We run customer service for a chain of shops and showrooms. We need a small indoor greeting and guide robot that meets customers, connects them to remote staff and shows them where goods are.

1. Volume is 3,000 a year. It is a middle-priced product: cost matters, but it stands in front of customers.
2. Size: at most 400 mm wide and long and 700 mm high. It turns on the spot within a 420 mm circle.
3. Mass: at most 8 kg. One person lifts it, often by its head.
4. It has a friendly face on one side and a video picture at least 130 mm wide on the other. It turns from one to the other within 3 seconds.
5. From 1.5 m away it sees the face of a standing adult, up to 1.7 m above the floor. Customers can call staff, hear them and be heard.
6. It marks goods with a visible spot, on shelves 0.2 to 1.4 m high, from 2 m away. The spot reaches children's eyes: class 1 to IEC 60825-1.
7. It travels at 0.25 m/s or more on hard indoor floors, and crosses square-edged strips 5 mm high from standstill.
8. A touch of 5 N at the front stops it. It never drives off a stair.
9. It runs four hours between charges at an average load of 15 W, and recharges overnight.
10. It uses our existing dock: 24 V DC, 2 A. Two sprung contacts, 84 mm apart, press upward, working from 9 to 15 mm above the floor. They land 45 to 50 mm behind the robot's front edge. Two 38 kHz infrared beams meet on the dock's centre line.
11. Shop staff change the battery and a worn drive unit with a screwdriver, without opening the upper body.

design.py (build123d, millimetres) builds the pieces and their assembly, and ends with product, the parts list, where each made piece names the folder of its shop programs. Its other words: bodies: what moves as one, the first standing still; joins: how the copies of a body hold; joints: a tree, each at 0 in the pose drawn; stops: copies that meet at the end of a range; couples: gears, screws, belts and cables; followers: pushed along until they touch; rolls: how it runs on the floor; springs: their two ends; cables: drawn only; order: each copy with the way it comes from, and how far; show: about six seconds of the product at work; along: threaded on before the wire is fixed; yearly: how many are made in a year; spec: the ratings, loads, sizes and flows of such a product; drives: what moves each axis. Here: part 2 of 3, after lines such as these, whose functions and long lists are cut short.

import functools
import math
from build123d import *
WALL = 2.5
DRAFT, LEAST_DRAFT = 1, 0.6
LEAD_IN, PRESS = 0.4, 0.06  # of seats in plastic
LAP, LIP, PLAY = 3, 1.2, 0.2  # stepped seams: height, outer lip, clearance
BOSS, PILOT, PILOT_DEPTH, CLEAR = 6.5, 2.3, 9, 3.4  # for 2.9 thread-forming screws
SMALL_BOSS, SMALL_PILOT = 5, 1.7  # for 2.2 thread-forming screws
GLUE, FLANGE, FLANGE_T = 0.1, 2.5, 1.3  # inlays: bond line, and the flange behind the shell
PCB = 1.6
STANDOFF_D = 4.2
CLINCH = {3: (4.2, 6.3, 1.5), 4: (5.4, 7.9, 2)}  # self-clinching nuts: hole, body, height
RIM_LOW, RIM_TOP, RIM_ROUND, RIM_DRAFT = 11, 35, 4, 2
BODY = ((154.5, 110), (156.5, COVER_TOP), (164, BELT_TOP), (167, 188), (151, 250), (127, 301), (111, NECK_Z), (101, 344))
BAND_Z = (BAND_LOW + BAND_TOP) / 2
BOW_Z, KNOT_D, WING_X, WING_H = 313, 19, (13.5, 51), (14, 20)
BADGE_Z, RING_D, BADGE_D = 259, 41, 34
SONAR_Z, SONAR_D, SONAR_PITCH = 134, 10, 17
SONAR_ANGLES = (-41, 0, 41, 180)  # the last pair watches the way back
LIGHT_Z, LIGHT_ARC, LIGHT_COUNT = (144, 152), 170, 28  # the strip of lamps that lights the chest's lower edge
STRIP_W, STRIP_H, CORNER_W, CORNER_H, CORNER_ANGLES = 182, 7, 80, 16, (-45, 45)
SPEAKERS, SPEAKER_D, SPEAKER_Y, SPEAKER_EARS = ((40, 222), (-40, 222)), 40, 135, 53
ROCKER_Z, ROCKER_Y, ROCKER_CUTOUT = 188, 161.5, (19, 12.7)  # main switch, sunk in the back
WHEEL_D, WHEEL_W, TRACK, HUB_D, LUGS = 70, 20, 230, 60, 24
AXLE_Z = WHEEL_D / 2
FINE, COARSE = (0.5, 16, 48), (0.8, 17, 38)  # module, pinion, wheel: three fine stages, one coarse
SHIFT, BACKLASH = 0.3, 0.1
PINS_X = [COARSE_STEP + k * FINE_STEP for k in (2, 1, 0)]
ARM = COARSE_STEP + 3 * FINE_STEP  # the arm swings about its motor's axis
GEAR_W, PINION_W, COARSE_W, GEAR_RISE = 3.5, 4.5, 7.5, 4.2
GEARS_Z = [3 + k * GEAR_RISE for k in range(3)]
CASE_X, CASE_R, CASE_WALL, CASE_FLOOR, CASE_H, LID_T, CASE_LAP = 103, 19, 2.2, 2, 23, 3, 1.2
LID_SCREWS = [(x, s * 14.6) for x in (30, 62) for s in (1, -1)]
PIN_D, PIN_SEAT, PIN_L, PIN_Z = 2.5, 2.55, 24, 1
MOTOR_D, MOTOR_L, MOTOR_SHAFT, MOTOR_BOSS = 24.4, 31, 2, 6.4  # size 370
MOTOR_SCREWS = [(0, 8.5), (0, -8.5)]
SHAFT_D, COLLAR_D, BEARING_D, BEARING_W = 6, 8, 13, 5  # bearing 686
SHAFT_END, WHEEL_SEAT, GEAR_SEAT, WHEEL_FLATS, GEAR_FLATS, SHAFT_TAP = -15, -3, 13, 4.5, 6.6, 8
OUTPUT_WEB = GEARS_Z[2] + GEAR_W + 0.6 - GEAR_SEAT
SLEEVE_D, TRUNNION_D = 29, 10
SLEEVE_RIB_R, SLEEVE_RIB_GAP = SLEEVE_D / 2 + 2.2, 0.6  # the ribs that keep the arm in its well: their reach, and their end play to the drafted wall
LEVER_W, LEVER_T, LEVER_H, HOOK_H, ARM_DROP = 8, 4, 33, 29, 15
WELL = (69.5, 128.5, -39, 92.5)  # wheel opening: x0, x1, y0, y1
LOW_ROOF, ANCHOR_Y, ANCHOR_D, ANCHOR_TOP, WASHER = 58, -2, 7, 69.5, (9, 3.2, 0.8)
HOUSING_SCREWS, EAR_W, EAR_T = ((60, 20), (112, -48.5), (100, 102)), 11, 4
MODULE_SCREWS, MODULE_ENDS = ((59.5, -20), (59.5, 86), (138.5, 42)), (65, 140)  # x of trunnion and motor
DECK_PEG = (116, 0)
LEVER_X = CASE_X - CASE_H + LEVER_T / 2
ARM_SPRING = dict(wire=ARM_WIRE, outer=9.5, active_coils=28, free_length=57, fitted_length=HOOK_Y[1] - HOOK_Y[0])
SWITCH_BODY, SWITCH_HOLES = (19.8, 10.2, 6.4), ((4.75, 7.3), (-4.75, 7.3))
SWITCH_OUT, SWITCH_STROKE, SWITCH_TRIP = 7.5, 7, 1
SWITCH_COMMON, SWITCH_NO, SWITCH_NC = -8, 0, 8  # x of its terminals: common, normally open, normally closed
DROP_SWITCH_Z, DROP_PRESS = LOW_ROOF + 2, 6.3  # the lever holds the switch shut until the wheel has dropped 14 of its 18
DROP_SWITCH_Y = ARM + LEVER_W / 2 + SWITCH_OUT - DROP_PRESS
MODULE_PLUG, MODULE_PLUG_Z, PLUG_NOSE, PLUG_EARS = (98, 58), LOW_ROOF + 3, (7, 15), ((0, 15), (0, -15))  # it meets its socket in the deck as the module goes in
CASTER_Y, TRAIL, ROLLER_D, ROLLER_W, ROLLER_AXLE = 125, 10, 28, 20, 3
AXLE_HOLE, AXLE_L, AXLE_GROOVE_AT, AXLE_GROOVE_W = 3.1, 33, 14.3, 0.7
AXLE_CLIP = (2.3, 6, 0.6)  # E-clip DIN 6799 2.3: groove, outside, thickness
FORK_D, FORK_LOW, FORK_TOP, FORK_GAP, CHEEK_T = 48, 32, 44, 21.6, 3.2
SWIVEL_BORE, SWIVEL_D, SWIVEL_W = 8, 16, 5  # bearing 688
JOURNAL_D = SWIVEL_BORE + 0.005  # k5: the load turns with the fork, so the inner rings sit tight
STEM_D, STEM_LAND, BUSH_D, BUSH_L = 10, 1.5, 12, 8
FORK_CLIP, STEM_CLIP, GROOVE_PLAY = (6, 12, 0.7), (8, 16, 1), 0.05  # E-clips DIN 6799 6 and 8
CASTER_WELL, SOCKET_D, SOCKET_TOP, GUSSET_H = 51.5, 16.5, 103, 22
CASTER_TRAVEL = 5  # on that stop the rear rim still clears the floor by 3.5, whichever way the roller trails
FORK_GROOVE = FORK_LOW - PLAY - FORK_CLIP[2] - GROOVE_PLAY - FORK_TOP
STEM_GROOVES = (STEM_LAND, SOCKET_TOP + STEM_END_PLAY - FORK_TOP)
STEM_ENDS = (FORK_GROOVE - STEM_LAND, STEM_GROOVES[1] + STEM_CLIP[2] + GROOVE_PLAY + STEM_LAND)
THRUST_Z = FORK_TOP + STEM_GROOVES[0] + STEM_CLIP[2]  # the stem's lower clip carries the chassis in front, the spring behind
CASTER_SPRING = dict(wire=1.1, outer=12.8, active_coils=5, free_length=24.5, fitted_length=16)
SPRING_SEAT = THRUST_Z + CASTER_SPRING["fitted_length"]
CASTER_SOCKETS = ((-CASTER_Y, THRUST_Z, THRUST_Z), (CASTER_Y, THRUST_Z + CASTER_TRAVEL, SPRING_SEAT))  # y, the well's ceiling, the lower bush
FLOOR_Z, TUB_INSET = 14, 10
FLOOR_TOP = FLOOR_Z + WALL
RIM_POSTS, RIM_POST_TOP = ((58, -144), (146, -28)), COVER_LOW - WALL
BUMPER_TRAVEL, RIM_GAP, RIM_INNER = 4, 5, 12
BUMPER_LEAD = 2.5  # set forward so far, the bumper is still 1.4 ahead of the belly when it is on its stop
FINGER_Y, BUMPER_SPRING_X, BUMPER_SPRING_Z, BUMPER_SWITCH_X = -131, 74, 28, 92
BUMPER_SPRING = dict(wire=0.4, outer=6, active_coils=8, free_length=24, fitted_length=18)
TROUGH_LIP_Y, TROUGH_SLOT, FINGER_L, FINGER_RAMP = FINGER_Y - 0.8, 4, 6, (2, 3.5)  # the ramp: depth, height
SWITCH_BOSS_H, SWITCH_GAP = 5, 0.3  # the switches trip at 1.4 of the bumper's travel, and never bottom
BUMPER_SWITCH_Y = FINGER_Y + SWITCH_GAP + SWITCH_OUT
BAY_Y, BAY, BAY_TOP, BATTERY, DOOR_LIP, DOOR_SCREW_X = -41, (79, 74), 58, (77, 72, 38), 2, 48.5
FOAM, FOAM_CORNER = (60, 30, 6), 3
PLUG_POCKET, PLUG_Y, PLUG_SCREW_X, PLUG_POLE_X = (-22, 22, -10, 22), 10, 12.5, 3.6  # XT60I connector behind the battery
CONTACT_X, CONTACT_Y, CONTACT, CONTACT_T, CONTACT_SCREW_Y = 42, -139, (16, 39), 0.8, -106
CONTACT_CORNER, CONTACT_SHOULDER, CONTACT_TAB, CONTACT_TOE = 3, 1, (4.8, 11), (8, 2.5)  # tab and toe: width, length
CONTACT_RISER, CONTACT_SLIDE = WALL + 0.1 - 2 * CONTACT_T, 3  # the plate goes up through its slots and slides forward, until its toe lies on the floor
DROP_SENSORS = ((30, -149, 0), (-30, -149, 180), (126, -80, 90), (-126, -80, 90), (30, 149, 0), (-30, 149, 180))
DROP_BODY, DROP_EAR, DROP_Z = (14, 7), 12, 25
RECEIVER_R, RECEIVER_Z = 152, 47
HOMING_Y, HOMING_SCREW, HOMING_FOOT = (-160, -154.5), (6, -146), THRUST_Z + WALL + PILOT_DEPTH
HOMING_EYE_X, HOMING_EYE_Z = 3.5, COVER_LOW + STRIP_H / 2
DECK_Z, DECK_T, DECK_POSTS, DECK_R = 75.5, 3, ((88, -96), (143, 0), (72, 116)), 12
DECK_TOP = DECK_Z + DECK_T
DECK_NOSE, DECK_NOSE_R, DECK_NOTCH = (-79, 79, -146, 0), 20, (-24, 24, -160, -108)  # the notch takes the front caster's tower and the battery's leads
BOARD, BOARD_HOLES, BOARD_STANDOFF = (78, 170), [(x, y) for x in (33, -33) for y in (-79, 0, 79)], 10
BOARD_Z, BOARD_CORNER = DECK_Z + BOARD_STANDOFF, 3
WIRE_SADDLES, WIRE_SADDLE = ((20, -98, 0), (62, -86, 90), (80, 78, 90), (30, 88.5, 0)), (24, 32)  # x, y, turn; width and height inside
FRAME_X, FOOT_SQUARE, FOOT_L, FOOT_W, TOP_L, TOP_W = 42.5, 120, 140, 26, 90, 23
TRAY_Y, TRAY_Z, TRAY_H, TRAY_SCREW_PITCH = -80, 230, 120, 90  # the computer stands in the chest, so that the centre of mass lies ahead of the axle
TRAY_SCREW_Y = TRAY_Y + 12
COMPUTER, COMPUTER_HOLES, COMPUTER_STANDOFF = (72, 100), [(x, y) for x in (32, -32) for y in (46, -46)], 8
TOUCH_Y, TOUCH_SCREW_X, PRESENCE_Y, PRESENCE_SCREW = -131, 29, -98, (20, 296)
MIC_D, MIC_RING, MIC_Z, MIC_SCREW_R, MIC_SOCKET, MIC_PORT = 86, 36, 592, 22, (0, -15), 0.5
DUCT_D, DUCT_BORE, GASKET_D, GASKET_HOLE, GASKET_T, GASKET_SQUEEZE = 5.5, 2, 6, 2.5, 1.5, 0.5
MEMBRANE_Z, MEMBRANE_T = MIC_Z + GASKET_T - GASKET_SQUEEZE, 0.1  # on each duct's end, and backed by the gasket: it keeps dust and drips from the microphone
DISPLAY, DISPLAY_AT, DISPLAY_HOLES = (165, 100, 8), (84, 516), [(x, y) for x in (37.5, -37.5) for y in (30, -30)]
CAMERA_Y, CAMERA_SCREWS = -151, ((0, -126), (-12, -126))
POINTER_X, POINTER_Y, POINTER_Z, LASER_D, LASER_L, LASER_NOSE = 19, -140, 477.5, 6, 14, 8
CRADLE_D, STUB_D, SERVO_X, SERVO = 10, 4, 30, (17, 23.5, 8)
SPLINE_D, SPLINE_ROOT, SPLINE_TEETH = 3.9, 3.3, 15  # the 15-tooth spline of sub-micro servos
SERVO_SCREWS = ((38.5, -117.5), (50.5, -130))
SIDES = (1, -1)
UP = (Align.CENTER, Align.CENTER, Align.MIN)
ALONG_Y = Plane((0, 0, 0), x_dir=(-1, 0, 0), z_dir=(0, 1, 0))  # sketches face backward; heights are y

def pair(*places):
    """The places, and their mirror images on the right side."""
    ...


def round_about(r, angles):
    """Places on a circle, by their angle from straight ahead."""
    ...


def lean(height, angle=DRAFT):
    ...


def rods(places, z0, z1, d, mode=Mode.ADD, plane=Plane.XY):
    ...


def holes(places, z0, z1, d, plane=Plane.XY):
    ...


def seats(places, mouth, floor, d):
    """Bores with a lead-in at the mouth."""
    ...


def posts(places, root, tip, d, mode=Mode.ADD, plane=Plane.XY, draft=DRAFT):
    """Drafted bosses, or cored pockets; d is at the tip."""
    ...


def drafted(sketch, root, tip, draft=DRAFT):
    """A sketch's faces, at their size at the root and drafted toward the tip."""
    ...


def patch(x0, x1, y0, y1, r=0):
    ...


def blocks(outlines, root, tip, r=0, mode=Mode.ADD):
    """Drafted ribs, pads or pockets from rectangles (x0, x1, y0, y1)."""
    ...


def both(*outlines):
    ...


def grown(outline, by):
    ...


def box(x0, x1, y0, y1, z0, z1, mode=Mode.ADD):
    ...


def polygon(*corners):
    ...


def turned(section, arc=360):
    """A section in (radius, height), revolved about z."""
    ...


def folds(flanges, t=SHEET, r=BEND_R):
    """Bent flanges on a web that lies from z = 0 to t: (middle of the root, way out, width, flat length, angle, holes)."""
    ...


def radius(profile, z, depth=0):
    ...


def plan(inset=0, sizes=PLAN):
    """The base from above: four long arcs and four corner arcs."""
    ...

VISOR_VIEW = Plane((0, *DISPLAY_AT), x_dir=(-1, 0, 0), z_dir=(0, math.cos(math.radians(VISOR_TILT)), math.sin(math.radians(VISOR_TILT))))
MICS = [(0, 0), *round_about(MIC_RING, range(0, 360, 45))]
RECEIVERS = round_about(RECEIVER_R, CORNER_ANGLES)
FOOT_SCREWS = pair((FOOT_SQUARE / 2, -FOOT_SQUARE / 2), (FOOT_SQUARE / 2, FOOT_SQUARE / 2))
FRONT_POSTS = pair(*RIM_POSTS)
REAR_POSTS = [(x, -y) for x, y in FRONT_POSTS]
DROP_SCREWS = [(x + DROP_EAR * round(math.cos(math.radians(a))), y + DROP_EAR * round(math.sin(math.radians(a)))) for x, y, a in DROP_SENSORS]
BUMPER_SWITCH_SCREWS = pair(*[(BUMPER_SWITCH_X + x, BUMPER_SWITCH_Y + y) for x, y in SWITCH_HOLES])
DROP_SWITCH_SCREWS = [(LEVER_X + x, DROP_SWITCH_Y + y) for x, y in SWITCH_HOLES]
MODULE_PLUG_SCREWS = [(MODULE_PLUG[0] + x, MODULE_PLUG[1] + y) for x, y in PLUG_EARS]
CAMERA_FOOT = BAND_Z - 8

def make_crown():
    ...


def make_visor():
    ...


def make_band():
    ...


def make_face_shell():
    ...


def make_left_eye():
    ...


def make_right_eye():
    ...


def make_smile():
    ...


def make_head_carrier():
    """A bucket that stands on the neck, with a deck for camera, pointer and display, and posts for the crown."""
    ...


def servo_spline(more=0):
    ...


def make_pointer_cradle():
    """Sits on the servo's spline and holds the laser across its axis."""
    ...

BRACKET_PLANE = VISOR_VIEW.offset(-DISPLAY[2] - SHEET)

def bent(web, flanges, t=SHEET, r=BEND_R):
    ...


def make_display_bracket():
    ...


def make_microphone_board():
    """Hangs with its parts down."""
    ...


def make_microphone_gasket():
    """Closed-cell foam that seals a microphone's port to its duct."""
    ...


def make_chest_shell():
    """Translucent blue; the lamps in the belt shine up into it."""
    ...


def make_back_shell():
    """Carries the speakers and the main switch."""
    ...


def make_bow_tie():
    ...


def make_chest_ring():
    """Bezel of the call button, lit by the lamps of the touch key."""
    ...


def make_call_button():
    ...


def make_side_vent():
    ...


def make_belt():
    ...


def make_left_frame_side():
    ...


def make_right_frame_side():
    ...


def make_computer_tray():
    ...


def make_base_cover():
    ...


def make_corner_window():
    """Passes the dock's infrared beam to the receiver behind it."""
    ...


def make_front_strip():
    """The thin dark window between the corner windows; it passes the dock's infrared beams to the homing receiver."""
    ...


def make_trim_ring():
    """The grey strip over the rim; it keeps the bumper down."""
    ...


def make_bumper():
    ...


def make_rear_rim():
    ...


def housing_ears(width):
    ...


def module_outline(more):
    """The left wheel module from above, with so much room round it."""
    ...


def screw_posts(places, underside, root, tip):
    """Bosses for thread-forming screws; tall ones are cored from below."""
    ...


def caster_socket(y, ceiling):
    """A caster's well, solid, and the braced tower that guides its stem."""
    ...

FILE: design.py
def make_chassis():
    """The ribbed tub that carries everything."""
    top, centre = FLOOR_TOP, lambda w, l: (-w / 2, w / 2, BAY_Y - l / 2, BAY_Y + l / 2)
    x, end, half = BUMPER_SPRING_X, FINGER_Y + BUMPER_SPRING["fitted_length"], BUMPER_SPRING["outer"] / 2
    ledge = BUMPER_SPRING_Z - math.sqrt(half ** 2 - (TROUGH_SLOT / 2 - PLAY) ** 2)  # the spring lies on the slot's two edges
    from_below = pair((DOOR_SCREW_X, BAY_Y), (CONTACT_X, CONTACT_SCREW_Y), *MODULE_SCREWS)
    rim = plan(WALL + lean(FLOOR_Z - RIM_LOW, RIM_DRAFT) + 0.02)
    front_lip, rear_lip = Pos(0, BUMPER_TRAVEL - BUMPER_LEAD) * rim & patch(-90, 90, -200, -130), Pos(0, -PLAY / 2) * rim & patch(-90, 90, 130, 200)
    opening, plug_screws = module_outline(0.6), pair((PLUG_SCREW_X, PLUG_Y))
    with BuildPart() as chassis:
        add(drafted(plan(TUB_INSET), FLOOR_Z, RIM_TOP - WALL))
        add(drafted(plan(TUB_INSET + WALL), RIM_TOP - WALL, top), mode=Mode.SUBTRACT)
        add(drafted(front_lip, FLOOR_Z, top, RIM_DRAFT))  # the bumper's stop
        add(drafted(rear_lip, FLOOR_Z, top, RIM_DRAFT))  # backs the rear rim against a knock
        # floor ribs
        blocks([(-48, 48, y - 0.9, y + 0.9) for y in (8, 45, 84)] + [(-0.9, 0.9, -3, 98), (-0.9, 0.9, -98, -79), (-148, 148, -60.9, -59.1)]
               + both((25, 66, 115.1, 116.9), (87.1, 88.9, -90, -60), (47.1, 48.9, -60, -42), (47.1, 48.9, -40, 116)), top, top + 8)
        # battery bay, caster wells, deck posts
        blocks([grown(centre(*BAY), WALL), grown(PLUG_POCKET, WALL)], top, BAY_TOP + WALL, 2 + WALL)
        for y, ceiling, _ in CASTER_SOCKETS:
            caster_socket(y, ceiling)
        posts(pair(*DECK_POSTS), top, DECK_Z, 13)
        # troughs of the bumper springs
        blocks(both((x - half - 2.4, x + half + 2.4, TROUGH_LIP_Y - 2.2, end + 2.2)), top, RIM_TOP - WALL - 0.5)
        blocks(both((x - half - 0.3, x + half + 0.3, TROUGH_LIP_Y, end)), RIM_TOP, ledge, mode=Mode.SUBTRACT)
        blocks(both((x - TROUGH_SLOT / 2, x + TROUGH_SLOT / 2, FINGER_Y - FINGER_L, end)), RIM_TOP, top, mode=Mode.SUBTRACT)
        # screw bosses
        for places, height in ((FRONT_POSTS + REAR_POSTS, RIM_POST_TOP), (DROP_SCREWS, DROP_Z), (RECEIVERS, RECEIVER_Z)):
            screw_posts(places, FLOOR_Z, top, height)
        posts(pair(HOMING_SCREW), THRUST_Z + WALL, HOMING_FOOT, BOSS)
        holes(pair(HOMING_SCREW), THRUST_Z + WALL, HOMING_FOOT, PILOT)
        posts(plug_screws, BAY_TOP + WALL, BAY_TOP + PILOT_DEPTH, BOSS)
        holes(plug_screws, BAY_TOP, BAY_TOP + PILOT_DEPTH, PILOT)
        posts(from_below, top, top + 7, BOSS)
        holes(from_below, FLOOR_Z, top + 7, PILOT)
        posts(BUMPER_SWITCH_SCREWS, top, top + SWITCH_BOSS_H, SMALL_BOSS)
        holes(BUMPER_SWITCH_SCREWS, FLOOR_Z, top + SWITCH_BOSS_H, SMALL_PILOT)
        # openings
        through = Solid.extrude(Pos(0, 0, FLOOR_Z) * opening.face(), (0, 0, WALL))
        add([through, through.mirror(Plane.YZ)], mode=Mode.SUBTRACT)  # the wheel modules go in from below
        blocks([centre(*BAY), PLUG_POCKET], FLOOR_Z, BAY_TOP, 2, Mode.SUBTRACT)
        box(-7, 7, PLUG_Y - 3.5, PLUG_Y + 3.5, BAY_TOP, BAY_TOP + WALL, Mode.SUBTRACT)
        for y, ceiling, bush in CASTER_SOCKETS:
            posts([(0, y)], FLOOR_Z, ceiling, CASTER_WELL, Mode.SUBTRACT)
            seats([(0, y)], bush, bush + BUSH_L, BUSH_D - PRESS)
            posts([(0, y)], bush + BUSH_L, SOCKET_TOP - BUSH_L, STEM_D + 2 * PLAY, Mode.SUBTRACT, draft=LEAST_DRAFT)
            seats([(0, y)], SOCKET_TOP, SOCKET_TOP - BUSH_L, BUSH_D - PRESS)
        posts([(0, CASTER_Y)], THRUST_Z + CASTER_TRAVEL, SPRING_SEAT, CASTER_SPRING["outer"] + 0.5, Mode.SUBTRACT)
        posts(pair(*DECK_POSTS), FLOOR_Z, DECK_Z - 3, 8.8, Mode.SUBTRACT)
        holes(pair(*DECK_POSTS), DECK_Z - 3, DECK_Z, 4.6)
        with BuildSketch(Plane.XY.offset(FLOOR_Z)):
            with Locations(*[Pos(x, y) * Rot(0, 0, a) for x, y, a in DROP_SENSORS]):
                Rectangle(DROP_BODY[0] + 0.4, DROP_BODY[1] + 0.4)
            for width, y0, y1 in ((CONTACT_TOE[0], -3 * CONTACT_T + PLAY, PLAY), (CONTACT_TAB[0], CONTACT[1] - PLAY, CONTACT[1] + 2 * CONTACT_T + PLAY)):
                w = width / 2 + 0.3
                add([patch(*o) for o in both((CONTACT_X - w, CONTACT_X + w, CONTACT_Y + y0, CONTACT_Y + y1 + CONTACT_SLIDE))])
        extrude(amount=WALL, mode=Mode.SUBTRACT)
    return chassis.part


def make_battery_door():
    w, l = BAY
    with BuildPart() as door:
        with BuildSketch():
            RectangleRounded(w + 10, l + 10, 6)
            SlotCenterToCenter(2 * DOOR_SCREW_X, 12)
            add(Pos(0, -BAY_Y) * patch(*grown(PLUG_POCKET, 5), 6))
        extrude(amount=-WALL)
        with BuildSketch():
            RectangleRounded(w - 0.6, l - 0.6, 2)
            RectangleRounded(w - 4, l - 4, 1, mode=Mode.SUBTRACT)
            with GridLocations(22, 0, 3, 1):
                Rectangle(1.6, l - 2)
        extrude(amount=DOOR_LIP)
        holes(pair((DOOR_SCREW_X, 0)), -WALL, 0, CLEAR)
    return door.part


def make_battery_pad():
    with BuildPart() as pad:
        with BuildSketch():
            RectangleRounded(*FOAM[:2], FOAM_CORNER)
        extrude(amount=FOAM[2])
    return pad.part


def charging_plate_blank():
    """Its tab, 4.8 x 0.8 to DIN 46244, stands right behind the screw, which takes the push of the receptacle."""
    (w, l), tab, toe = CONTACT, CONTACT_TAB[0], CONTACT_TOE[0]
    with BuildSketch() as web:
        add(patch(-w / 2, w / 2, CONTACT_SHOULDER, l - CONTACT_SHOULDER, CONTACT_CORNER))
        add([patch(-toe / 2, toe / 2, 0, l / 2), patch(-tab / 2, tab / 2, l / 2, l)])
        with Locations((0, CONTACT_SCREW_Y - CONTACT_Y)):
            Circle(CLEAR / 2, mode=Mode.SUBTRACT)
    return web.sketch, [((0, 0), -90, toe, CONTACT_RISER, 90, []), ((0, l), 90, *CONTACT_TAB, 90, [])]


def make_charging_plate():
    """A toe hooks its front end over the chassis' floor."""
    t = CONTACT_T
    with BuildPart() as plate:
        add(bent(*charging_plate_blank(), t, t))
        with Locations(Plane((0, -2 * t, 2 * t + CONTACT_RISER), x_dir=(1, 0, 0), z_dir=(0, 1, 0))):
            folds([((0, 0), -90, *CONTACT_TOE, -90, [])], t, t)
    return plate.part


def deck_outline():
    with BuildSketch() as deck:
        add(polygon(*DECK_POSTS, *[(-x, y) for x, y in DECK_POSTS[::-1]]))
        offset(amount=DECK_R)
        add(patch(*DECK_NOSE, DECK_NOSE_R))
        add([patch(*DECK_NOTCH, 8), patch(-56, 56, 92, 140, 8), *[patch(*o, 8) for o in both((80, 104, -52, 30))]], mode=Mode.SUBTRACT)
        with Locations(*pair(MODULE_PLUG)):
            RectangleRounded(PLUG_NOSE[0] + 5, PLUG_NOSE[1] + 5, 1.5, mode=Mode.SUBTRACT)
    return deck.sketch


def make_deck():
    """Steel plate between drives and board: the frame's foot and the board's shield."""
    with BuildPart() as deck:
        extrude(deck_outline(), DECK_T)
        holes(pair(*DECK_POSTS), 0, DECK_T, 4.6)
        holes(pair(DECK_PEG), 0, DECK_T, 4.5)
        holes(BOARD_HOLES, 0, DECK_T, STANDOFF_D)
        holes(FOOT_SCREWS, 0, DECK_T, CLINCH[4][0])
        holes(pair(*MODULE_PLUG_SCREWS), 0, DECK_T, 3)  # tapped M3
    return deck.part


def make_base_board():
    with BuildPart() as board:
        with BuildSketch():
            RectangleRounded(*BOARD, BOARD_CORNER)
        extrude(amount=PCB)
        holes(BOARD_HOLES, 0, PCB, 3.2)
    return board.part


# ================================================================ wheel modules
def saddles():
    """The two half seats in which the left gear arm swings."""
    x0, x1 = WELL[:2]
    holes([(ARM, AXLE_Z)], x0 - 5, x0 + 2, TRUNNION_D + 0.3, Plane.YZ)
    holes([(ARM, AXLE_Z)], x1 - 2, x1 + 5, SLEEVE_D + 0.4, Plane.YZ)


def make_left_wheel_tray():
    """Lower half of a module; its flange bears against the chassis from below."""
    under = FLOOR_Z - WALL
    with BuildPart() as tray:
        with BuildSketch(Plane.XY.offset(under)):
            add(module_outline(3.5))
            with Locations(*MODULE_SCREWS):
                Circle(6.5)
        extrude(amount=WALL)
        blocks([grown(WELL, WALL + lean(AXLE_Z - FLOOR_Z))], FLOOR_Z, AXLE_Z, 4 + WALL)
        blocks([WELL], AXLE_Z, under, 4, Mode.SUBTRACT)
        saddles()
        screw_posts(HOUSING_SCREWS, under, FLOOR_Z, AXLE_Z + EAR_T - WALL)
        holes(MODULE_SCREWS, under, FLOOR_Z, CLEAR)
    return tray.part


def make_right_wheel_tray():
    with BuildPart() as tray:
        add(mirror(make_left_wheel_tray(), Plane.YZ, mode=Mode.PRIVATE))
    return tray.part


def make_left_wheel_housing():
    x0, x1, y0, y1 = WELL
    tall = (CASE_X, x1, y0, -y0)
    half = LEVER_W / 2
    drop = math.radians(ARM_DROP)
    stop = ARM - half / math.cos(drop) - (LOW_ROOF - AXLE_Z) * math.tan(drop)
    with BuildPart() as housing:
        add(drafted(housing_ears(EAR_W), AXLE_Z, AXLE_Z + EAR_T))
        blocks([grown(WELL, WALL)], AXLE_Z, LOW_ROOF, 4 + WALL)
        blocks([grown(tall, WALL)], AXLE_Z, DECK_Z, 4 + WALL)
        blocks([WELL], AXLE_Z, LOW_ROOF - WALL, 4, Mode.SUBTRACT)
        blocks([tall], AXLE_Z, DECK_Z - WALL, 4, Mode.SUBTRACT)
        saddles()
        blocks([(CASE_X - CASE_H - LID_T, CASE_X - CASE_H + 6, 4, 7)], LOW_ROOF - WALL, AXLE_Z + CASE_R)  # upper stop of the arm
        box(LEVER_X - 3, LEVER_X + 3, stop, ARM + half + 1, LOW_ROOF - WALL, LOW_ROOF, Mode.SUBTRACT)  # the slot's front end is the lower stop
        posts([(LEVER_X, ANCHOR_Y)], LOW_ROOF, ANCHOR_TOP, ANCHOR_D - 0.25)  # takes the spring's hook, under a washer
        blocks([(LEVER_X - 1.1, LEVER_X + 1.1, y0, ANCHOR_Y), (x0, CASE_X - 1, ANCHOR_Y - 1, ANCHOR_Y + 1)], LOW_ROOF, AXLE_Z + HOOK_H - 1.5)  # brace the post
        holes([(LEVER_X, ANCHOR_Y)], ANCHOR_TOP - PILOT_DEPTH - 0.5, ANCHOR_TOP, PILOT)
        posts(DROP_SWITCH_SCREWS, LOW_ROOF, DROP_SWITCH_Z, SMALL_BOSS)
        posts(DROP_SWITCH_SCREWS, LOW_ROOF - WALL, LOW_ROOF - 2 * WALL, SMALL_BOSS)
        holes(DROP_SWITCH_SCREWS, LOW_ROOF - 2 * WALL, DROP_SWITCH_Z, SMALL_PILOT)
        posts(MODULE_PLUG_SCREWS, LOW_ROOF, MODULE_PLUG_Z, SMALL_BOSS)
        holes(MODULE_PLUG_SCREWS, LOW_ROOF - WALL, MODULE_PLUG_Z, SMALL_PILOT)
        posts([DECK_PEG], DECK_Z, DECK_Z + WALL, 4.1)
        holes(HOUSING_SCREWS, AXLE_Z, AXLE_Z + EAR_T - WALL, BOSS + 0.3)
        holes(HOUSING_SCREWS, AXLE_Z, AXLE_Z + EAR_T, CLEAR)
    return housing.part


def make_right_wheel_housing():
    with BuildPart() as housing:
        add(mirror(make_left_wheel_housing(), Plane.YZ, mode=Mode.PRIVATE))
    return housing.part


def case_outline(r):
    with BuildSketch() as outline:
        with Locations((ARM / 2, 0)):
            SlotCenterToCenter(ARM, 2 * r)
    return outline.sketch


def make_right_gear_arm():
    """x runs from the wheel's axis to the motor's; z from the outer face inward."""
    wheel, motor = [(0, 0)], [(ARM, 0)]
    sleeve_end, shoulder = CASE_X - WELL[1] - 4, CASE_X - WELL[1] + lean(SLEEVE_RIB_R) + SLEEVE_RIB_GAP
    with BuildPart() as arm:
        add(drafted(case_outline(CASE_R), CASE_H, 0))
        blocks([(ARM - LEVER_W / 2, ARM + LEVER_W / 2, CASE_R - 4, LEVER_H)], CASE_H, CASE_H - LEVER_T, 1)  # spring lever
        add(drafted(case_outline(CASE_R - CASE_WALL), CASE_H, CASE_FLOOR), mode=Mode.SUBTRACT)
        holes([(ARM, HOOK_H)], CASE_H - LEVER_T, CASE_H, 2.5)
        posts(LID_SCREWS, CASE_FLOOR, CASE_H, 5.4, draft=LEAST_DRAFT)
        seats(LID_SCREWS, CASE_H, CASE_H - 7.5, PILOT)
        posts(LID_SCREWS, 0, CASE_H - 9.5, 2.8, Mode.SUBTRACT)
        extrude(Pos(0, 0, CASE_H) * (case_outline(CASE_R - 1.1) - case_outline(CASE_R - CASE_WALL - 0.1)), -CASE_LAP, mode=Mode.SUBTRACT)
        for x, z in zip(PINS_X, GEARS_Z):
            posts([(x, 0)], CASE_FLOOR, z - PLAY, 5.4)
            seats([(x, 0)], z - PLAY, PIN_Z, PIN_SEAT)  # the pins are shut in between arm and lid
        posts(wheel, CASE_FLOOR, CASE_FLOOR + BEARING_W + 0.5, BEARING_D + 4)
        seats(wheel, CASE_FLOOR + BEARING_W + 0.5, CASE_FLOOR, BEARING_D - PRESS)
        holes(wheel, 0, CASE_FLOOR, BEARING_D - 2)
        with Locations(Pos(ARM, 0)), PolarLocations(0, 4):
            add(drafted(patch(SLEEVE_D / 2 - 1.5, SLEEVE_RIB_R, -1.3, 1.3), 0, shoulder))
        posts(motor, 0, sleeve_end, SLEEVE_D, draft=LEAST_DRAFT)  # the motor's sleeve is the outer trunnion
        posts(motor, sleeve_end, 0, MOTOR_D + 0.3, Mode.SUBTRACT, draft=LEAST_DRAFT)
        holes(motor, 0, CASE_FLOOR, MOTOR_BOSS + 0.1)
        holes([(ARM + x, y) for x, y in MOTOR_SCREWS], 0, CASE_FLOOR, 3.2)
    return arm.part


def make_left_gear_arm():
    with BuildPart() as arm:
        add(mirror(make_right_gear_arm(), Plane.XZ, mode=Mode.PRIVATE))
    return arm.part


def make_gear_lid():
    wheel, motor, top = [(0, 0)], [(ARM, 0)], CASE_H + LID_T
    shoulder, seat = CASE_X - WELL[0] - 0.3, CASE_H + BEARING_W
    cluster_tops = [z + GEAR_W + w for z, w in zip(GEARS_Z, (PINION_W, PINION_W, COARSE_W))]
    with BuildPart() as lid:
        add(drafted(case_outline(CASE_R), CASE_H, top))
        extrude(Pos(0, 0, CASE_H) * (case_outline(CASE_R - 1.2) - case_outline(CASE_R - CASE_WALL + 0.05)), 0.1 - CASE_LAP)
        for x, z in zip(PINS_X, cluster_tops):
            posts([(x, 0)], CASE_H, z + PLAY, 5.4)
        posts([(x, 0) for x in PINS_X], 0, CASE_H - 2, PIN_SEAT, Mode.SUBTRACT, draft=LEAST_DRAFT)
        holes([(x, 0) for x in PINS_X], CASE_H - 2, PIN_Z + PIN_L + 0.1, PIN_SEAT)
        posts(wheel, top, seat + WALL, BEARING_D + 4)
        seats(wheel, CASE_H, seat, BEARING_D - PRESS)
        holes(wheel, seat, seat + 0.8, BEARING_D - 2)
        posts(motor, top, shoulder, TRUNNION_D + 4)
        posts(motor, shoulder, shoulder + 4.5, TRUNNION_D - 0.1)
        posts(motor, CASE_H, shoulder - WALL, TRUNNION_D - 0.5, Mode.SUBTRACT)
        posts(motor, shoulder - WALL, shoulder + 2.5, TRUNNION_D - 4.5, Mode.SUBTRACT)
        holes(LID_SCREWS, CASE_H, top, 3.1)
    return lid.part


def teeth(module, count, shift=0, turn=0):
    """A spur gear's outline, 20 degree involute, with a tooth on +x."""
    pitch, angle = module * count / 2, math.radians(20)
    base, tip, root = pitch * math.cos(angle), pitch + module * (1 + shift), pitch - module * (1.25 - shift)
    involute = lambda r: math.tan(a := math.acos(min(base / r, 1))) - a
    half = lambda r: (module * (math.pi / 2 + 2 * shift * math.tan(angle)) - BACKLASH / 2) / (2 * pitch) + involute(pitch) - involute(r)
    at = lambda r, a: Vector(r * math.cos(a), r * math.sin(a))
    step, edges = 2 * math.pi / count, []
    flank = (root, (root + tip) / 2, tip)
    for k in range(count):
        a = (k + turn) * step
        edges += [Edge.make_three_point_arc(*[at(r, a - half(r)) for r in flank]), Edge.make_line(at(tip, a - half(tip)), at(tip, a + half(tip))),
                  Edge.make_three_point_arc(*[at(r, a + half(r)) for r in flank[::-1]]), Edge.make_line(at(root, a + half(root)), at(root, a + step - half(root)))]
    return Face(Wire(edges))


def flatted(d, across):
    with BuildSketch() as section:
        Circle(d / 2)
        Rectangle(d + 1, across, mode=Mode.INTERSECT)
    return section.sketch


def make_motor_pinion():
    with BuildPart() as pinion:
        extrude(teeth(*FINE[:2], SHIFT, 0.5), PINION_W)
        holes([(0, 0)], 0, PINION_W, MOTOR_SHAFT - 0.05)
    return pinion.part


def make_fine_cluster():
    with BuildPart() as cluster:
        extrude(teeth(FINE[0], FINE[2], -SHIFT), GEAR_W)
        extrude(Pos(0, 0, GEAR_W) * teeth(*FINE[:2], SHIFT, 0.5), PINION_W)
        holes([(0, 0)], 0, GEAR_W + PINION_W, PIN_D + 0.1)
    return cluster.part


def make_coarse_cluster():
    top = GEAR_W + COARSE_W
    with BuildPart() as cluster:
        extrude(teeth(FINE[0], FINE[2], -SHIFT), GEAR_W)
        extrude(Pos(0, 0, GEAR_W) * teeth(*COARSE[:2]), COARSE_W)
        add(turned(polygon((2.6, top), (2.75, GEAR_W), (3.85, GEAR_W), (4, top))), mode=Mode.SUBTRACT)
        holes([(0, 0)], 0, top, PIN_D + 0.1)
    return cluster.part


def make_output_gear():
    low, top = OUTPUT_WEB, CASE_H - 1 - GEAR_SEAT
    with BuildPart() as gear:
        extrude(Pos(0, 0, low) * teeth(COARSE[0], COARSE[2]), top - low)
        posts([(0, 0)], top, low + WALL, 23.5, Mode.SUBTRACT)
        posts([(0, 0)], low, 0, COLLAR_D + 4)
        posts([(0, 0)], low + WALL, top + 0.5, COLLAR_D + 4)
        extrude(flatted(COLLAR_D - 0.04, GEAR_FLATS - 0.04), top + 0.5, mode=Mode.SUBTRACT)
    return gear.part


SHAFT_COLLAR, SHAFT_TOP, SHAFT_CHAMFER = (CASE_FLOOR + BEARING_W, CASE_H), CASE_H + BEARING_W, 0.4


def make_output_shaft():
    with BuildPart() as shaft:
        rods([(0, 0)], SHAFT_END, SHAFT_TOP, SHAFT_D)
        chamfer(shaft.edges().filter_by(GeomType.CIRCLE), SHAFT_CHAMFER)
        rods([(0, 0)], *SHAFT_COLLAR, COLLAR_D)
        for s in SIDES:
            box(-5, 5, s * WHEEL_FLATS / 2, s * 5, SHAFT_END, WHEEL_SEAT, Mode.SUBTRACT)
            box(-5, 5, s * GEAR_FLATS / 2, s * 5, GEAR_SEAT, SHAFT_COLLAR[1], Mode.SUBTRACT)
        holes([(0, 0)], SHAFT_END, SHAFT_END + SHAFT_TAP, 3)  # tapped M3
        holes([(0, 0)], SHAFT_END, SHAFT_END + SHAFT_TAP + 3, 2.5)
    return shaft.part


WHEEL_MIDDLE = CASE_X - TRACK / 2
HUB_FACE = SHAFT_END - WHEEL_MIDDLE - WALL  # the screw draws the hub against the shaft's end


def hub_rim():
    r, h = HUB_D / 2, WHEEL_W / 2
    return [(r, -h), (r + 0.2, -1.2), (r + 1.5, -1.2), (r + 1.5, 1.2), (r + 0.2, 1.2), (r, h)]


def make_wheel():
    r, h, seat, floor = HUB_D / 2, WHEEL_W / 2, WHEEL_SEAT - WHEEL_MIDDLE - PLAY, HUB_FACE + WALL
    grip = 10  # the flats bear on this length; the rest is a lead-in
    mouth = PLAY + 2 * lean(seat - floor - grip)
    with BuildPart() as wheel:
        add(turned(polygon((0, HUB_FACE), (5.2, HUB_FACE), (5.3, -1.2), (r - 2.2, -1.2), (r - 2, -h), *hub_rim(), (r - 2, h), (r - 2.2, 1.2), (5.3, 1.2), (5.1, seat), (0, seat))))
        with PolarLocations(0, 6):
            add(drafted(patch(4.5, r - 1, -0.8, 0.8), 1.2, 7))
        extrude(Pos(0, 0, floor) * flatted(SHAFT_D + 0.04, WHEEL_FLATS + 0.04), grip, mode=Mode.SUBTRACT)
        add(drafted(flatted(SHAFT_D + mouth, WHEEL_FLATS + mouth), seat, floor + grip), mode=Mode.SUBTRACT)
        holes([(0, 0)], HUB_FACE, 0, CLEAR)
    return wheel.part


def make_tyre():
    r, h = WHEEL_D / 2, WHEEL_W / 2
    with BuildPart() as tyre:
        add(turned(polygon(*hub_rim(), (r - 1.5, h), (r - 0.2, h - 1.5), (r, 0), (r - 0.2, 1.5 - h), (r - 1.5, -h))))
        with PolarLocations(r, LUGS, start_angle=180 / LUGS):
            for end in SIDES:
                add(drafted(patch(-1.4, 3, -1.6, 1.6), end * h, 0), mode=Mode.SUBTRACT)
    return tyre.part


def spring(wire, outer, fitted_length, **_):
    with BuildPart() as coil:
        Cylinder(outer / 2, fitted_length, align=UP)
        Cylinder(outer / 2 - wire, fitted_length, align=UP, mode=Mode.SUBTRACT)
    return coil.part


def make_arm_spring():
    """The coils, and a hook at each end."""
    wire, outer, length = (ARM_SPRING[size] for size in ("wire", "outer", "fitted_length"))
    r, half = (outer - wire) / 2, wire / 2 - 0.02
    with BuildPart() as coil:
        add(tube(outer, outer - 2 * wire, outer, length - outer))
        for end, s in ((half, 1), (length - half, -1)):
            with BuildLine(Plane.XZ) as hook:
                Line((r, end + s * (2 * r + wire)), (r, end + s * r))
                ThreePointArc((r, end + s * r), (0, end), (-r, end + s * r))
            with BuildSketch(Plane.XY.offset(end + s * (2 * r + wire))):
                with Locations((r, 0)):
                    Circle(half)
            sweep(path=hook.line)
    return coil.part


def make_bumper_spring():
    return spring(**BUMPER_SPRING)


def make_caster_spring():
    return spring(**CASTER_SPRING)


# ================================================================ casters
def fork_blank():
    """z = 0 is the floor."""
    axle, inner = ROLLER_D / 2, FORK_GAP / 2
    with BuildPart() as fork:
        posts([(0, 0)], FORK_LOW, FORK_LOW + WALL, FORK_D)
        posts([(0, 0)], FORK_LOW + WALL, FORK_TOP, SWIVEL_D + 2 * WALL)
        for s in SIDES:
            loft([Pos(0, 0, FORK_LOW) * patch(s * (inner - 0.25), s * (inner + CHEEK_T + 0.35), -10, TRAIL + 8),
                  Pos(0, 0, axle - 4.5) * patch(s * (inner + 0.05), s * (inner + CHEEK_T), TRAIL - 3.5, TRAIL + 4)], ruled=True)
        seats([(0, 0)], FORK_LOW, FORK_LOW + SWIVEL_W, SWIVEL_D - PRESS)
        seats([(0, 0)], FORK_TOP, FORK_TOP - SWIVEL_W, SWIVEL_D - PRESS)
        holes([(0, 0)], FORK_LOW, FORK_TOP, SWIVEL_D - 2)
    return fork.part


def make_caster_fork():
    with BuildPart() as fork:
        add(fork_blank())
        holes([(TRAIL, ROLLER_D / 2)], -FORK_D, FORK_D, AXLE_HOLE, Plane.YZ)
    return fork.part


def make_caster_roller():
    r, h, bore = ROLLER_D / 2, ROLLER_W / 2, (ROLLER_AXLE + PLAY) / 2
    with BuildPart() as roller:
        with BuildSketch(Plane.XZ):
            with BuildLine():
                ThreePointArc((r - 1.5, -h), (r, 0), (r - 1.5, h))
                side = [(r - 1.5, h), (r - 3.2, h), (r - 3.4, 1.2), (3.6, 1.2), (3.4, h + 0.4), (bore + lean(h, LEAST_DRAFT), h + 0.4)]
                Polyline(*side, (bore, 0), *[(x, -z) for x, z in side[::-1]])
            make_face()
        revolve(axis=Axis.Z)
    return roller.part


def make_caster_axle():
    with BuildPart() as axle:
        rods([(0, 0)], -AXLE_L / 2, AXLE_L / 2, ROLLER_AXLE)
        chamfer(axle.edges().filter_by(GeomType.CIRCLE), SHAFT_CHAMFER)
        for s in SIDES:
            add(turned(patch(AXLE_CLIP[0] / 2, ROLLER_AXLE, s * AXLE_GROOVE_AT, s * (AXLE_GROOVE_AT + AXLE_GROOVE_W))), mode=Mode.SUBTRACT)
    return axle.part

def make_caster_stem():
    """z = 0 is the shoulder on the fork's upper bearing."""
    with BuildPart() as stem:
        rods([(0, 0)], 0, STEM_ENDS[1], STEM_D)
        rods([(0, 0)], STEM_ENDS[0], 0, JOURNAL_D)
        ends = stem.edges().filter_by(GeomType.CIRCLE).group_by(Axis.Z)
        chamfer(ends[0] + ends[-1], SHAFT_CHAMFER)
        for z, (groove, _, t) in ((FORK_GROOVE, FORK_CLIP), *[(z, STEM_CLIP) for z in STEM_GROOVES]):
            add(turned(patch(groove / 2, STEM_D, z, z + t + GROOVE_PLAY)), mode=Mode.SUBTRACT)
    return stem.part


# ================================================================ bought parts
@functools.cache
def tapping_screw(d, length):
    head, high, point = 0.95 * d, 0.83 * d, 0.8 * d
    with BuildPart() as screw:
        add(turned(polygon((0, -length), (0.1 * d, -length), (d / 2, point - length), (d / 2, 0), (head, 0), (head, 0.58 * high), (0.62 * d, high), (0, high))))
        for w, l in ((0.2 * d, d), (d, 0.2 * d)):
            box(-w / 2, w / 2, -l / 2, l / 2, 0.45 * high, high, Mode.SUBTRACT)
    return screw.part


@functools.cache
def pan_screw(d, length):
    """ISO 7045."""
    head, high = {3: (2.8, 2.4), 4: (4, 3.1)}[d]
    with BuildPart() as screw:
        add(turned(polygon((0, -length), (0.38 * d, -length), (d / 2, 0.12 * d - length), (d / 2, 0), (head, 0), (head, 0.55 * high), (0.6 * head, high), (0, high))))
        for w, l in ((0.2 * d, d), (d, 0.2 * d)):
            box(-w / 2, w / 2, -l / 2, l / 2, 0.45 * high, high, Mode.SUBTRACT)
    return screw.part


def tube(outer, bore, z0, z1):
    with BuildPart() as ring:
        rods([(0, 0)], z0, z1, outer)
        holes([(0, 0)], z0, z1, bore)
    return ring.part


def dowel(d, length):
    with BuildPart() as pin:
        Cylinder(d / 2, length, align=UP)
        chamfer(pin.edges().filter_by(GeomType.CIRCLE), d / 10)
    return pin.part


def e_clip(groove, outside, t):
    with BuildPart() as clip:
        add(tube(outside, groove, 0, t))
        box(0, outside, -0.41 * groove, 0.41 * groove, 0, t, Mode.SUBTRACT)
    return clip.part


def cap_screw(d, length):
    """ISO 4762."""
    with BuildPart() as screw:
        add(turned(polygon((0, -length), (0.38 * d, -length), (d / 2, 0.12 * d - length), (d / 2, 0), (0.875 * d, 0), (0.875 * d, 0.9 * d), (0.79 * d, d), (0, d))))
        with BuildSketch(Plane.XY.offset(d)):
            RegularPolygon(0.375 * d, 6, major_radius=False)
        extrude(amount=-0.55 * d, mode=Mode.SUBTRACT)
    return screw.part


def clinch_nut(d):
    shank, body, height = CLINCH[d]
    with BuildPart() as nut:
        add([tube(body, d, 0, height), tube(shank, d, -0.9, 0)])
    return nut.part


def make_wire_saddle():
    w, h = WIRE_SADDLE[0] / 2, WIRE_SADDLE[1]
    with BuildPart() as saddle:
        box(-w - 1.5, w + 1.5, -2, 2, 2, h + 3.5)
        box(-w, w, -2, 2, 2, h + 2, Mode.SUBTRACT)
        box(-0.5, 0.5, -2, 2, h, h + 4, Mode.SUBTRACT)
        box(-w - 2, w + 2, -3, 3, 0, 2)
    return saddle.part


def make_battery_socket():
    """z = 0 is the panel; it opens downward."""
    with BuildPart() as socket:
        with BuildSketch():
            RectangleRounded(34, 16, 4)
        extrude(amount=-2)
        box(-7.75, 7.75, -4.05, 4.05, -10, -2)
        box(-6.7, 6.7, -3, 3, -10, -3, Mode.SUBTRACT)
        rods(pair((PLUG_POLE_X, 0)), 0, 8, 4.4)  # solder cups
        rods([(0, 0)], 0, 8, 1.2)  # the thermistor's pin
        holes(pair((PLUG_SCREW_X, 0)), -2, 0, 3.2)
    return socket.part


def make_battery_plug():
    with BuildPart() as plug:
        box(-7.75, 7.75, -4.05, 4.05, -18.5, -10)
        box(-6.73, 6.73, -3.03, 3.03, -10, -3.2)
    return plug.part


def make_module_plug():
    """z = 0 is its foot; the leads come in at its sides."""
    w, l = (v / 2 for v in PLUG_NOSE)
    with BuildPart() as plug:
        box(-w, w, -l, l, 0, 12.5)
        chamfer(plug.edges().group_by(Axis.Z)[-1], 1)
        box(w - 1.5, w, l - 2.5, l, 5, 12.5, Mode.SUBTRACT)  # key
        box(-w - 1.5, w + 1.5, -l - 1.5, l + 1.5, 0, 5)
        with BuildSketch():
            SlotCenterToCenter(2 * PLUG_EARS[0][1], 6, rotation=90)
        extrude(amount=PCB)
        holes(PLUG_EARS, 0, PCB, 2.4)
    return plug.part


def make_module_socket():
    """z = 0 is the deck's top; it opens downward, and its shroud floats in its flange."""
    (w, l), mouth = (v / 2 + PLAY / 2 for v in PLUG_NOSE), MODULE_PLUG_Z + 5.5 - DECK_TOP
    with BuildPart() as socket:
        box(-w - 1.3, w + 1.3, -l - 1.3, l + 1.3, mouth, 5)
        box(-w, w, -l, l, mouth, mouth + 7.5, Mode.SUBTRACT)
        with BuildSketch():
            RectangleRounded(16, 2 * PLUG_EARS[0][1] + 8, 4)
        extrude(amount=PCB)
        holes(PLUG_EARS, 0, PCB, 3.2)
    return socket.part


def make_light_strip():
    """Stuck inside the belt; its lamps shine upward."""
    low, high = ((radius(BODY, z, WALL), z) for z in LIGHT_Z)
    tape = polygon(low, high, (high[0] - 0.5, high[1]), (low[0] - 0.5, low[1]))
    step = LIGHT_ARC / LIGHT_COUNT
    with BuildPart() as strip:
        add(turned(tape, LIGHT_ARC)[0].rotate(Axis.Z, -90 - LIGHT_ARC / 2))
        with Locations((0, 0, high[1] - 2)), PolarLocations(high[0] - 1.4, LIGHT_COUNT, (step - LIGHT_ARC) / 2 - 90, LIGHT_ARC):
            Box(1.4, 4, 1.4)
    return strip.part


def make_motor():
    with BuildPart() as motor:
        rods([(0, 0)], -MOTOR_L, 0, MOTOR_D)
        rods([(0, 0)], 0, 1.7, MOTOR_BOSS)
        rods([(0, 0)], -MOTOR_L - PCB, -MOTOR_L, MOTOR_D - 1)  # Hall board
        box(-5, 5, 8, 11, -MOTOR_L - PCB - 4, -MOTOR_L - PCB)
        box(-5, 5, -11, -8, -MOTOR_L - PCB - 4, -MOTOR_L - PCB)
        holes([(0, 0)], -MOTOR_L - PCB, 2, MOTOR_SHAFT + 0.06)
        holes(MOTOR_SCREWS, -3, 0, 3)
    return motor.part


def make_motor_rotor():
    with BuildPart() as rotor:
        rods([(0, 0)], -MOTOR_L - 5, 7.2, MOTOR_SHAFT)
        rods([(0, 0)], -MOTOR_L - 5, -MOTOR_L - PCB - 0.4, 13)  # magnet disc of the encoder
    return rotor.part


def make_switch():
    """Long-stroke switch with sliding contacts, lying flat; its plunger points to -y."""
    w, l, h = SWITCH_BODY
    with BuildPart() as switch:
        box(-w / 2, w / 2, 0, l, 0, h)
        for x in (SWITCH_COMMON, SWITCH_NO, SWITCH_NC):
            box(x - 0.25, x + 0.25, l, l + 3.3, h / 2 - 1, h / 2 + 1)
        holes(SWITCH_HOLES, 0, h, 2.35)
        holes([(0, h / 2)], 0, 1, 2.5, ALONG_Y)
        holes([(0, h / 2)], 1, 2 + SWITCH_STROKE, 3.6, ALONG_Y)
    return switch.part


def make_switch_plunger():
    with BuildPart() as plunger:
        rods([(0, SWITCH_BODY[2] / 2)], -SWITCH_OUT, 1, 2.4, plane=ALONG_Y)
        rods([(0, SWITCH_BODY[2] / 2)], 1, 2, 3.5, plane=ALONG_Y)
    return plunger.part


def make_rocker_switch():
    w, h = (v / 2 for v in ROCKER_CUTOUT)
    with BuildPart() as switch:
        box(-w, w, -h, h, -11, 0)
        box(-10.5, 10.5, -7.5, 7.5, 0, 2)
        for s in SIDES:
            box(s * 3.1, s * 3.9, -2.4, 2.4, -17.1, -11)
        extrude(Plane.XZ * polygon((-8.3, 2), (8.3, 2), (8.3, 5.1), (-8.3, 3)), 5, both=True)
    return switch.part


def make_battery():
    with BuildPart() as pack:
        Box(*BATTERY, align=UP)
        fillet(pack.edges().filter_by(Axis.Y), 9)
    return pack.part


def make_drop_sensor():
    w, l = (v / 2 for v in DROP_BODY)
    with BuildPart() as sensor:
        box(-w, w, -l, l, FLOOR_Z + 1 - DROP_Z, 0)
        box(-w - 1, DROP_EAR + 4, -l - 1, l + 1, 0, PCB)
        holes([(DROP_EAR, 0)], 0, PCB, 3.2)
        holes(pair((3.3, 0)), FLOOR_Z - DROP_Z, FLOOR_Z + 3 - DROP_Z, 4.5)
    return sensor.part


def make_dock_receiver():
    with BuildPart() as receiver:
        box(-6, 6, -17, 5, 0, PCB)
        box(-4, 4, -15, -10, PCB, 11)
        rods([(0, 7)], -17, -15, 5, plane=ALONG_Y)
        holes([(0, 0)], 0, PCB, 3.2)
    return receiver.part


def make_homing_receiver():
    """Its two eyes hang under the front of its board, with a blade between them. In the base's own x and y; z = 0 is its foot."""
    (front, back), (x, y), eye = HOMING_Y, HOMING_SCREW, HOMING_EYE_Z - HOMING_FOOT
    with BuildPart() as receiver:
        box(-x - 4, x + 4, front, y + 4, 0, PCB)
        box(-8, 8, front, back, eye - 3, 0)
        for s in SIDES:
            box(s * 0.5, s * 7, front, front + 3, eye - 2.2, eye + 3, Mode.SUBTRACT)
        rods(pair((HOMING_EYE_X, eye)), front + 1.5, front + 3, 4, plane=ALONG_Y)
        holes(pair(HOMING_SCREW), 0, PCB, 3.2)
    return receiver.part


def make_sonar():
    """z = 0 is the face of its two transducers."""
    with BuildPart() as sonar:
        rods(pair((SONAR_PITCH / 2, 0)), -9, 0, SONAR_D - GLUE)
        box(-18, 18, -8, 8, -9 - PCB, -9)
        box(-5, 5, -2, 2, -15, -9 - PCB)
    return sonar.part


def make_touch_sensor():
    reach = radius(BODY, BADGE_Z + 4, WALL) + TOUCH_Y - 0.05
    with BuildPart() as sensor:
        box(-TOUCH_SCREW_X - 4, TOUCH_SCREW_X + 4, -10, 10, -PCB, 0)
        rods([(0, 0)], -PCB, 0, RING_D + 1)
        rods([(0, 0)], 0, reach, 8)  # spring electrode
        rods(round_about((RING_D + BADGE_D) / 4, range(30, 360, 60)), 0, 0.8, 2.5)  # lamps behind the chest ring
        holes(pair((TOUCH_SCREW_X, 0)), -PCB, 0, 3.2)
    return sensor.part


def make_presence_sensor():
    x, z = PRESENCE_SCREW
    with BuildPart() as sensor:
        box(-36, 36, z - BOW_Z - 4, 5, -PCB, 0)
        rods([(0, 0), *pair((28, 0))], 0, 6, 7)
        holes(pair((x, z - BOW_Z)), -PCB, 0, 3.2)
    return sensor.part


def make_speaker():
    with BuildPart() as speaker:
        with BuildSketch():
            Circle(SPEAKER_D / 2 + 0.5)
            SlotCenterToCenter(SPEAKER_EARS, 8)
        extrude(amount=-PCB)
        add(turned(polygon((0, -PCB), (18, -PCB), (12, -10), (14, -10), (14, -18), (0, -18))))
        add(turned(polygon((0, 0), (17, 0), (6, -6), (0, -4))), mode=Mode.SUBTRACT)
        holes(pair((SPEAKER_EARS / 2, 0)), -PCB, 0, 3.2)
    return speaker.part


def make_computer():
    """Pico-ITX board with radio, heat sink and sockets."""
    w, l = (v / 2 for v in COMPUTER)
    with BuildPart() as computer:
        box(-w, w, -l, l, 0, PCB)
        box(-18, 18, -18, 18, PCB, 5)
        with GridLocations(5, 0, 8, 1):
            Box(1, 36, 14, align=UP)
        box(-24, 24, l - 9, l - 1, PCB, 8)
        box(-24, 24, 1 - l, 9 - l, PCB, 8)
        box(21, 34, -14, 10, PCB, 4)
        holes(COMPUTER_HOLES, 0, PCB, 3.2)
    return computer.part


def make_microphone_membrane():
    with BuildPart() as membrane:
        Cylinder(DUCT_D / 2, MEMBRANE_T, align=UP)
    return membrane.part


def make_display():
    w, h, t = DISPLAY
    with BuildPart() as display:
        box(-w / 2, w / 2, -h / 2, h / 2, -t, 0)
        box(-77, 77, -43, 43, -0.5, 0, Mode.SUBTRACT)
        box(-20, 20, -16, 16, -t - 5, -t)
        holes(DISPLAY_HOLES, -t, 5.5 - t, 3)
    return display.part


def make_camera():
    """Stands on z = 0, in the head's own x and y. Its sensor is upright: it sees 46 degrees up, a standing customer's face from 1.1 m."""
    (x0, y), (x1, _) = CAMERA_SCREWS
    with BuildPart() as camera:
        box(-8, 8, CAMERA_Y + 7, y - 6, 0, 16)
        rods([(0, BAND_Z - CAMERA_FOOT)], CAMERA_Y, CAMERA_Y + 7, 12, plane=ALONG_Y)
        box(x1 - 4, x0 + 8, y - 8, y + 4, 0, PCB)
        holes(CAMERA_SCREWS, 0, PCB, 2.4)
    return camera.part


def make_servo():
    """Flat wing servo; its output axis is x."""
    w, l, h = SERVO
    lugs = [(x - SERVO_X, y - POINTER_Y) for x, y in SERVO_SCREWS]
    with BuildPart() as servo:
        box(0, w, -4.5, l - 4.5, -h / 2, h / 2)
        rods(lugs, -h / 2, PCB - h / 2, 8)
        holes(lugs, -h, h, 2.4)
        holes([(0, 0)], 0, 5, SPLINE_D + 0.1, Plane.YZ)
    return servo.part


def make_servo_output():
    with BuildPart() as spline:
        rods([(0, 0)], 0, 5, SPLINE_D + 0.04, plane=Plane.YZ)
        extrude(Plane.YZ * servo_spline(), -5)
    return spline.part


def make_laser():
    with BuildPart() as laser:
        rods([(0, 0)], -LASER_NOSE, LASER_L - LASER_NOSE, LASER_D, plane=ALONG_Y)
        holes([(0, 0)], -LASER_NOSE, 1 - LASER_NOSE, 3, ALONG_Y)
    return laser.part


# ================================================================ places
MODULES = [Plane((s * CASE_X, 0, AXLE_Z), x_dir=(0, 1, 0), z_dir=(-s, 0, 0)).location for s in SIDES]
CASTERS = [Pos(0, -CASTER_Y), Pos(0, CASTER_Y)]
FLIP = Rot(180, 0, 0)
BACKWARD, FORWARD = ALONG_Y.location, Plane.XZ.location
TRAY = BACKWARD * Pos(0, TRAY_Z, TRAY_Y)
BUMPER_SWITCHES = [Pos(s * BUMPER_SWITCH_X, BUMPER_SWITCH_Y, FLOOR_TOP + SWITCH_BOSS_H) for s in SIDES]
DROP_SWITCHES = [Pos(s * LEVER_X, DROP_SWITCH_Y, DROP_SWITCH_Z) for s in SIDES]
SONAR_R = radius(BODY, SONAR_Z) - 1.3


def on(places, z, frame=Location(), flip=False):
    """Places for screws whose heads bear at height z of a frame."""
    return [frame * Pos(x, y, z) * (FLIP if flip else Location()) for x, y in places]


if __name__ == "__main__":
    screw, long_screw, small_screw, switch_screw = tapping_screw(2.9, 9.5), tapping_screw(4.2, 16), tapping_screw(2.2, 6.5), tapping_screw(2.2, 13)
    m3x4, m3x6, m3x8, m4x8, m4x12 = pan_screw(3, 4), pan_screw(3, 6), pan_screw(3, 8), pan_screw(4, 8), cap_screw(4, 12)
    m3_nut, m4_nut, washer, wire_saddle = clinch_nut(3), clinch_nut(4), tube(*WASHER[:2], 0, WASHER[2]), make_wire_saddle()
    vent, corner_window, plate = make_side_vent(), make_corner_window(), make_charging_plate()
    lid, pinion, fine, coarse, output_gear = make_gear_lid(), make_motor_pinion(), make_fine_cluster(), make_coarse_cluster(), make_output_gear()
    shaft, wheel, tyre, motor, rotor = make_output_shaft(), make_wheel(), make_tyre(), make_motor(), make_motor_rotor()
    fork, roller, stem, fork_clip, stem_clip = make_caster_fork(), make_caster_roller(), make_caster_stem(), e_clip(*FORK_CLIP), e_clip(*STEM_CLIP)
    swivel_inner, swivel_outer, bush = tube(10.6, SWIVEL_BORE, 0, SWIVEL_W), tube(SWIVEL_D, 10.7, 0, SWIVEL_W), tube(BUSH_D, STEM_D + 0.06, 0, BUSH_L)
    module_plug, module_socket, gasket, membrane = make_module_plug(), make_module_socket(), make_microphone_gasket(), make_microphone_membrane()
    arm_spring, bumper_spring, switch, plunger = make_arm_spring(), make_bumper_spring(), make_switch(), make_switch_plunger()
    drop_sensor, receiver, sonar, speaker = make_drop_sensor(), make_dock_receiver(), make_sonar(), make_speaker()
    inner_ring, outer_ring = tube(8.2, SHAFT_D, 0, BEARING_W), tube(BEARING_D, 8.3, 0, BEARING_W)
    gear_pin, axle, axle_clip, insert = dowel(PIN_D, PIN_L), make_caster_axle(), e_clip(*AXLE_CLIP), tube(5, 4, -6, 0)
    board_standoff, computer_standoff = tube(STANDOFF_D, 3, 0, BOARD_STANDOFF), tube(STANDOFF_D, 3, 0, COMPUTER_STANDOFF)
    bearings = [m * Pos(0, 0, z) for m in MODULES for z in (CASE_FLOOR, CASE_H)]
    swivels = [c * Pos(0, 0, z) for c in CASTERS for z in (FORK_LOW, FORK_TOP - SWIVEL_W)]
    axles = [c * Pos(0, TRAIL, ROLLER_D / 2) * Rot(0, 90, 0) for c in CASTERS]
    tray_screws = [(TRAY_SCREW_Y, TRAY_Z + s * TRAY_SCREW_PITCH / 2) for s in SIDES]
    assembly = Compound(children=[
        Location() * make_chassis(),  # Chassis-1
        Location() * make_bumper(),  # Bumper-1
        Rot(0, 0, 180) * make_rear_rim(),  # Rear rim-1
        Location() * make_trim_ring(),  # Trim ring-1
        Location() * make_base_cover(),  # Base cover-1
        *[Rot(0, 0, a) * corner_window for a in CORNER_ANGLES],  # Corner window
        Location() * make_front_strip(),  # Front strip-1
        Location() * make_belt(),  # Belt-1
        Location() * make_chest_shell(),  # Chest shell-1
        Location() * make_back_shell(),  # Back shell-1
        Location() * make_bow_tie(),  # Bow tie-1
        Location() * make_chest_ring(),  # Chest ring-1
        Location() * make_call_button(),  # Call button-1
        *[Rot(0, 0, 90 * s) * vent for s in SIDES],  # Side vent
        Location() * make_face_shell(),  # Face shell-1
        Location() * make_left_eye(),  # Left eye-1
        Location() * make_right_eye(),  # Right eye-1
        Location() * make_smile(),  # Smile-1
        Location() * make_band(),  # Band-1
        Location() * make_crown(),  # Crown-1
        VISOR_VIEW.location * make_visor(),  # Visor-1
        Location() * make_head_carrier(),  # Head carrier-1
        BRACKET_PLANE.location * make_display_bracket(),  # Display bracket-1
        VISOR_VIEW.location * make_display(),  # Display-1
        Pos(0, 0, CAMERA_FOOT) * make_camera(),  # Camera-1
        Pos(SERVO_X, POINTER_Y, POINTER_Z) * make_servo(),  # Pointer servo-1
        Pos(SERVO_X, POINTER_Y, POINTER_Z) * make_servo_output(),  # Servo output-1
        Plane((POINTER_X, POINTER_Y, POINTER_Z), x_dir=(0, 1, 0), z_dir=(1, 0, 0)).location * make_pointer_cradle(),  # Pointer cradle-1
        Pos(POINTER_X, POINTER_Y, POINTER_Z) * make_laser(),  # Laser-1
        Pos(0, 0, MIC_Z) * Rot(0, 180, 0) * make_microphone_board(),  # Microphone board-1
        *[Pos(x, y, MIC_Z) * gasket for x, y in MICS],  # Microphone gasket
        *[Pos(x, y, MEMBRANE_Z) * membrane for x, y in MICS],  # Microphone membrane
        Plane((FRAME_X, 0, 0), x_dir=(0, 1, 0), z_dir=(1, 0, 0)).location * make_left_frame_side(),  # Left frame side-1
        Plane((-FRAME_X, 0, 0), x_dir=(0, -1, 0), z_dir=(-1, 0, 0)).location * make_right_frame_side(),  # Right frame side-1
        TRAY * make_computer_tray(),  # Computer tray-1
        TRAY * Pos(0, 0, COMPUTER_STANDOFF) * make_computer(),  # Computer-1
        *[BACKWARD * Pos(x, z, SPEAKER_Y) * speaker for x, z in SPEAKERS],  # Speaker
        BACKWARD * Pos(0, ROCKER_Z, ROCKER_Y) * make_rocker_switch(),  # Main switch-1
        FORWARD * Pos(0, BADGE_Z, -TOUCH_Y) * make_touch_sensor(),  # Touch sensor-1
        FORWARD * Pos(0, BOW_Z, -PRESENCE_Y) * make_presence_sensor(),  # Presence sensor-1
        *[Rot(0, 0, a) * FORWARD * Pos(0, SONAR_Z, SONAR_R) * sonar for a in SONAR_ANGLES],  # Sonar
        Location() * make_light_strip(),  # Light strip-1
        Pos(0, 0, DECK_Z) * make_deck(),  # Deck-1
        Pos(0, 0, BOARD_Z) * make_base_board(),  # Base board-1
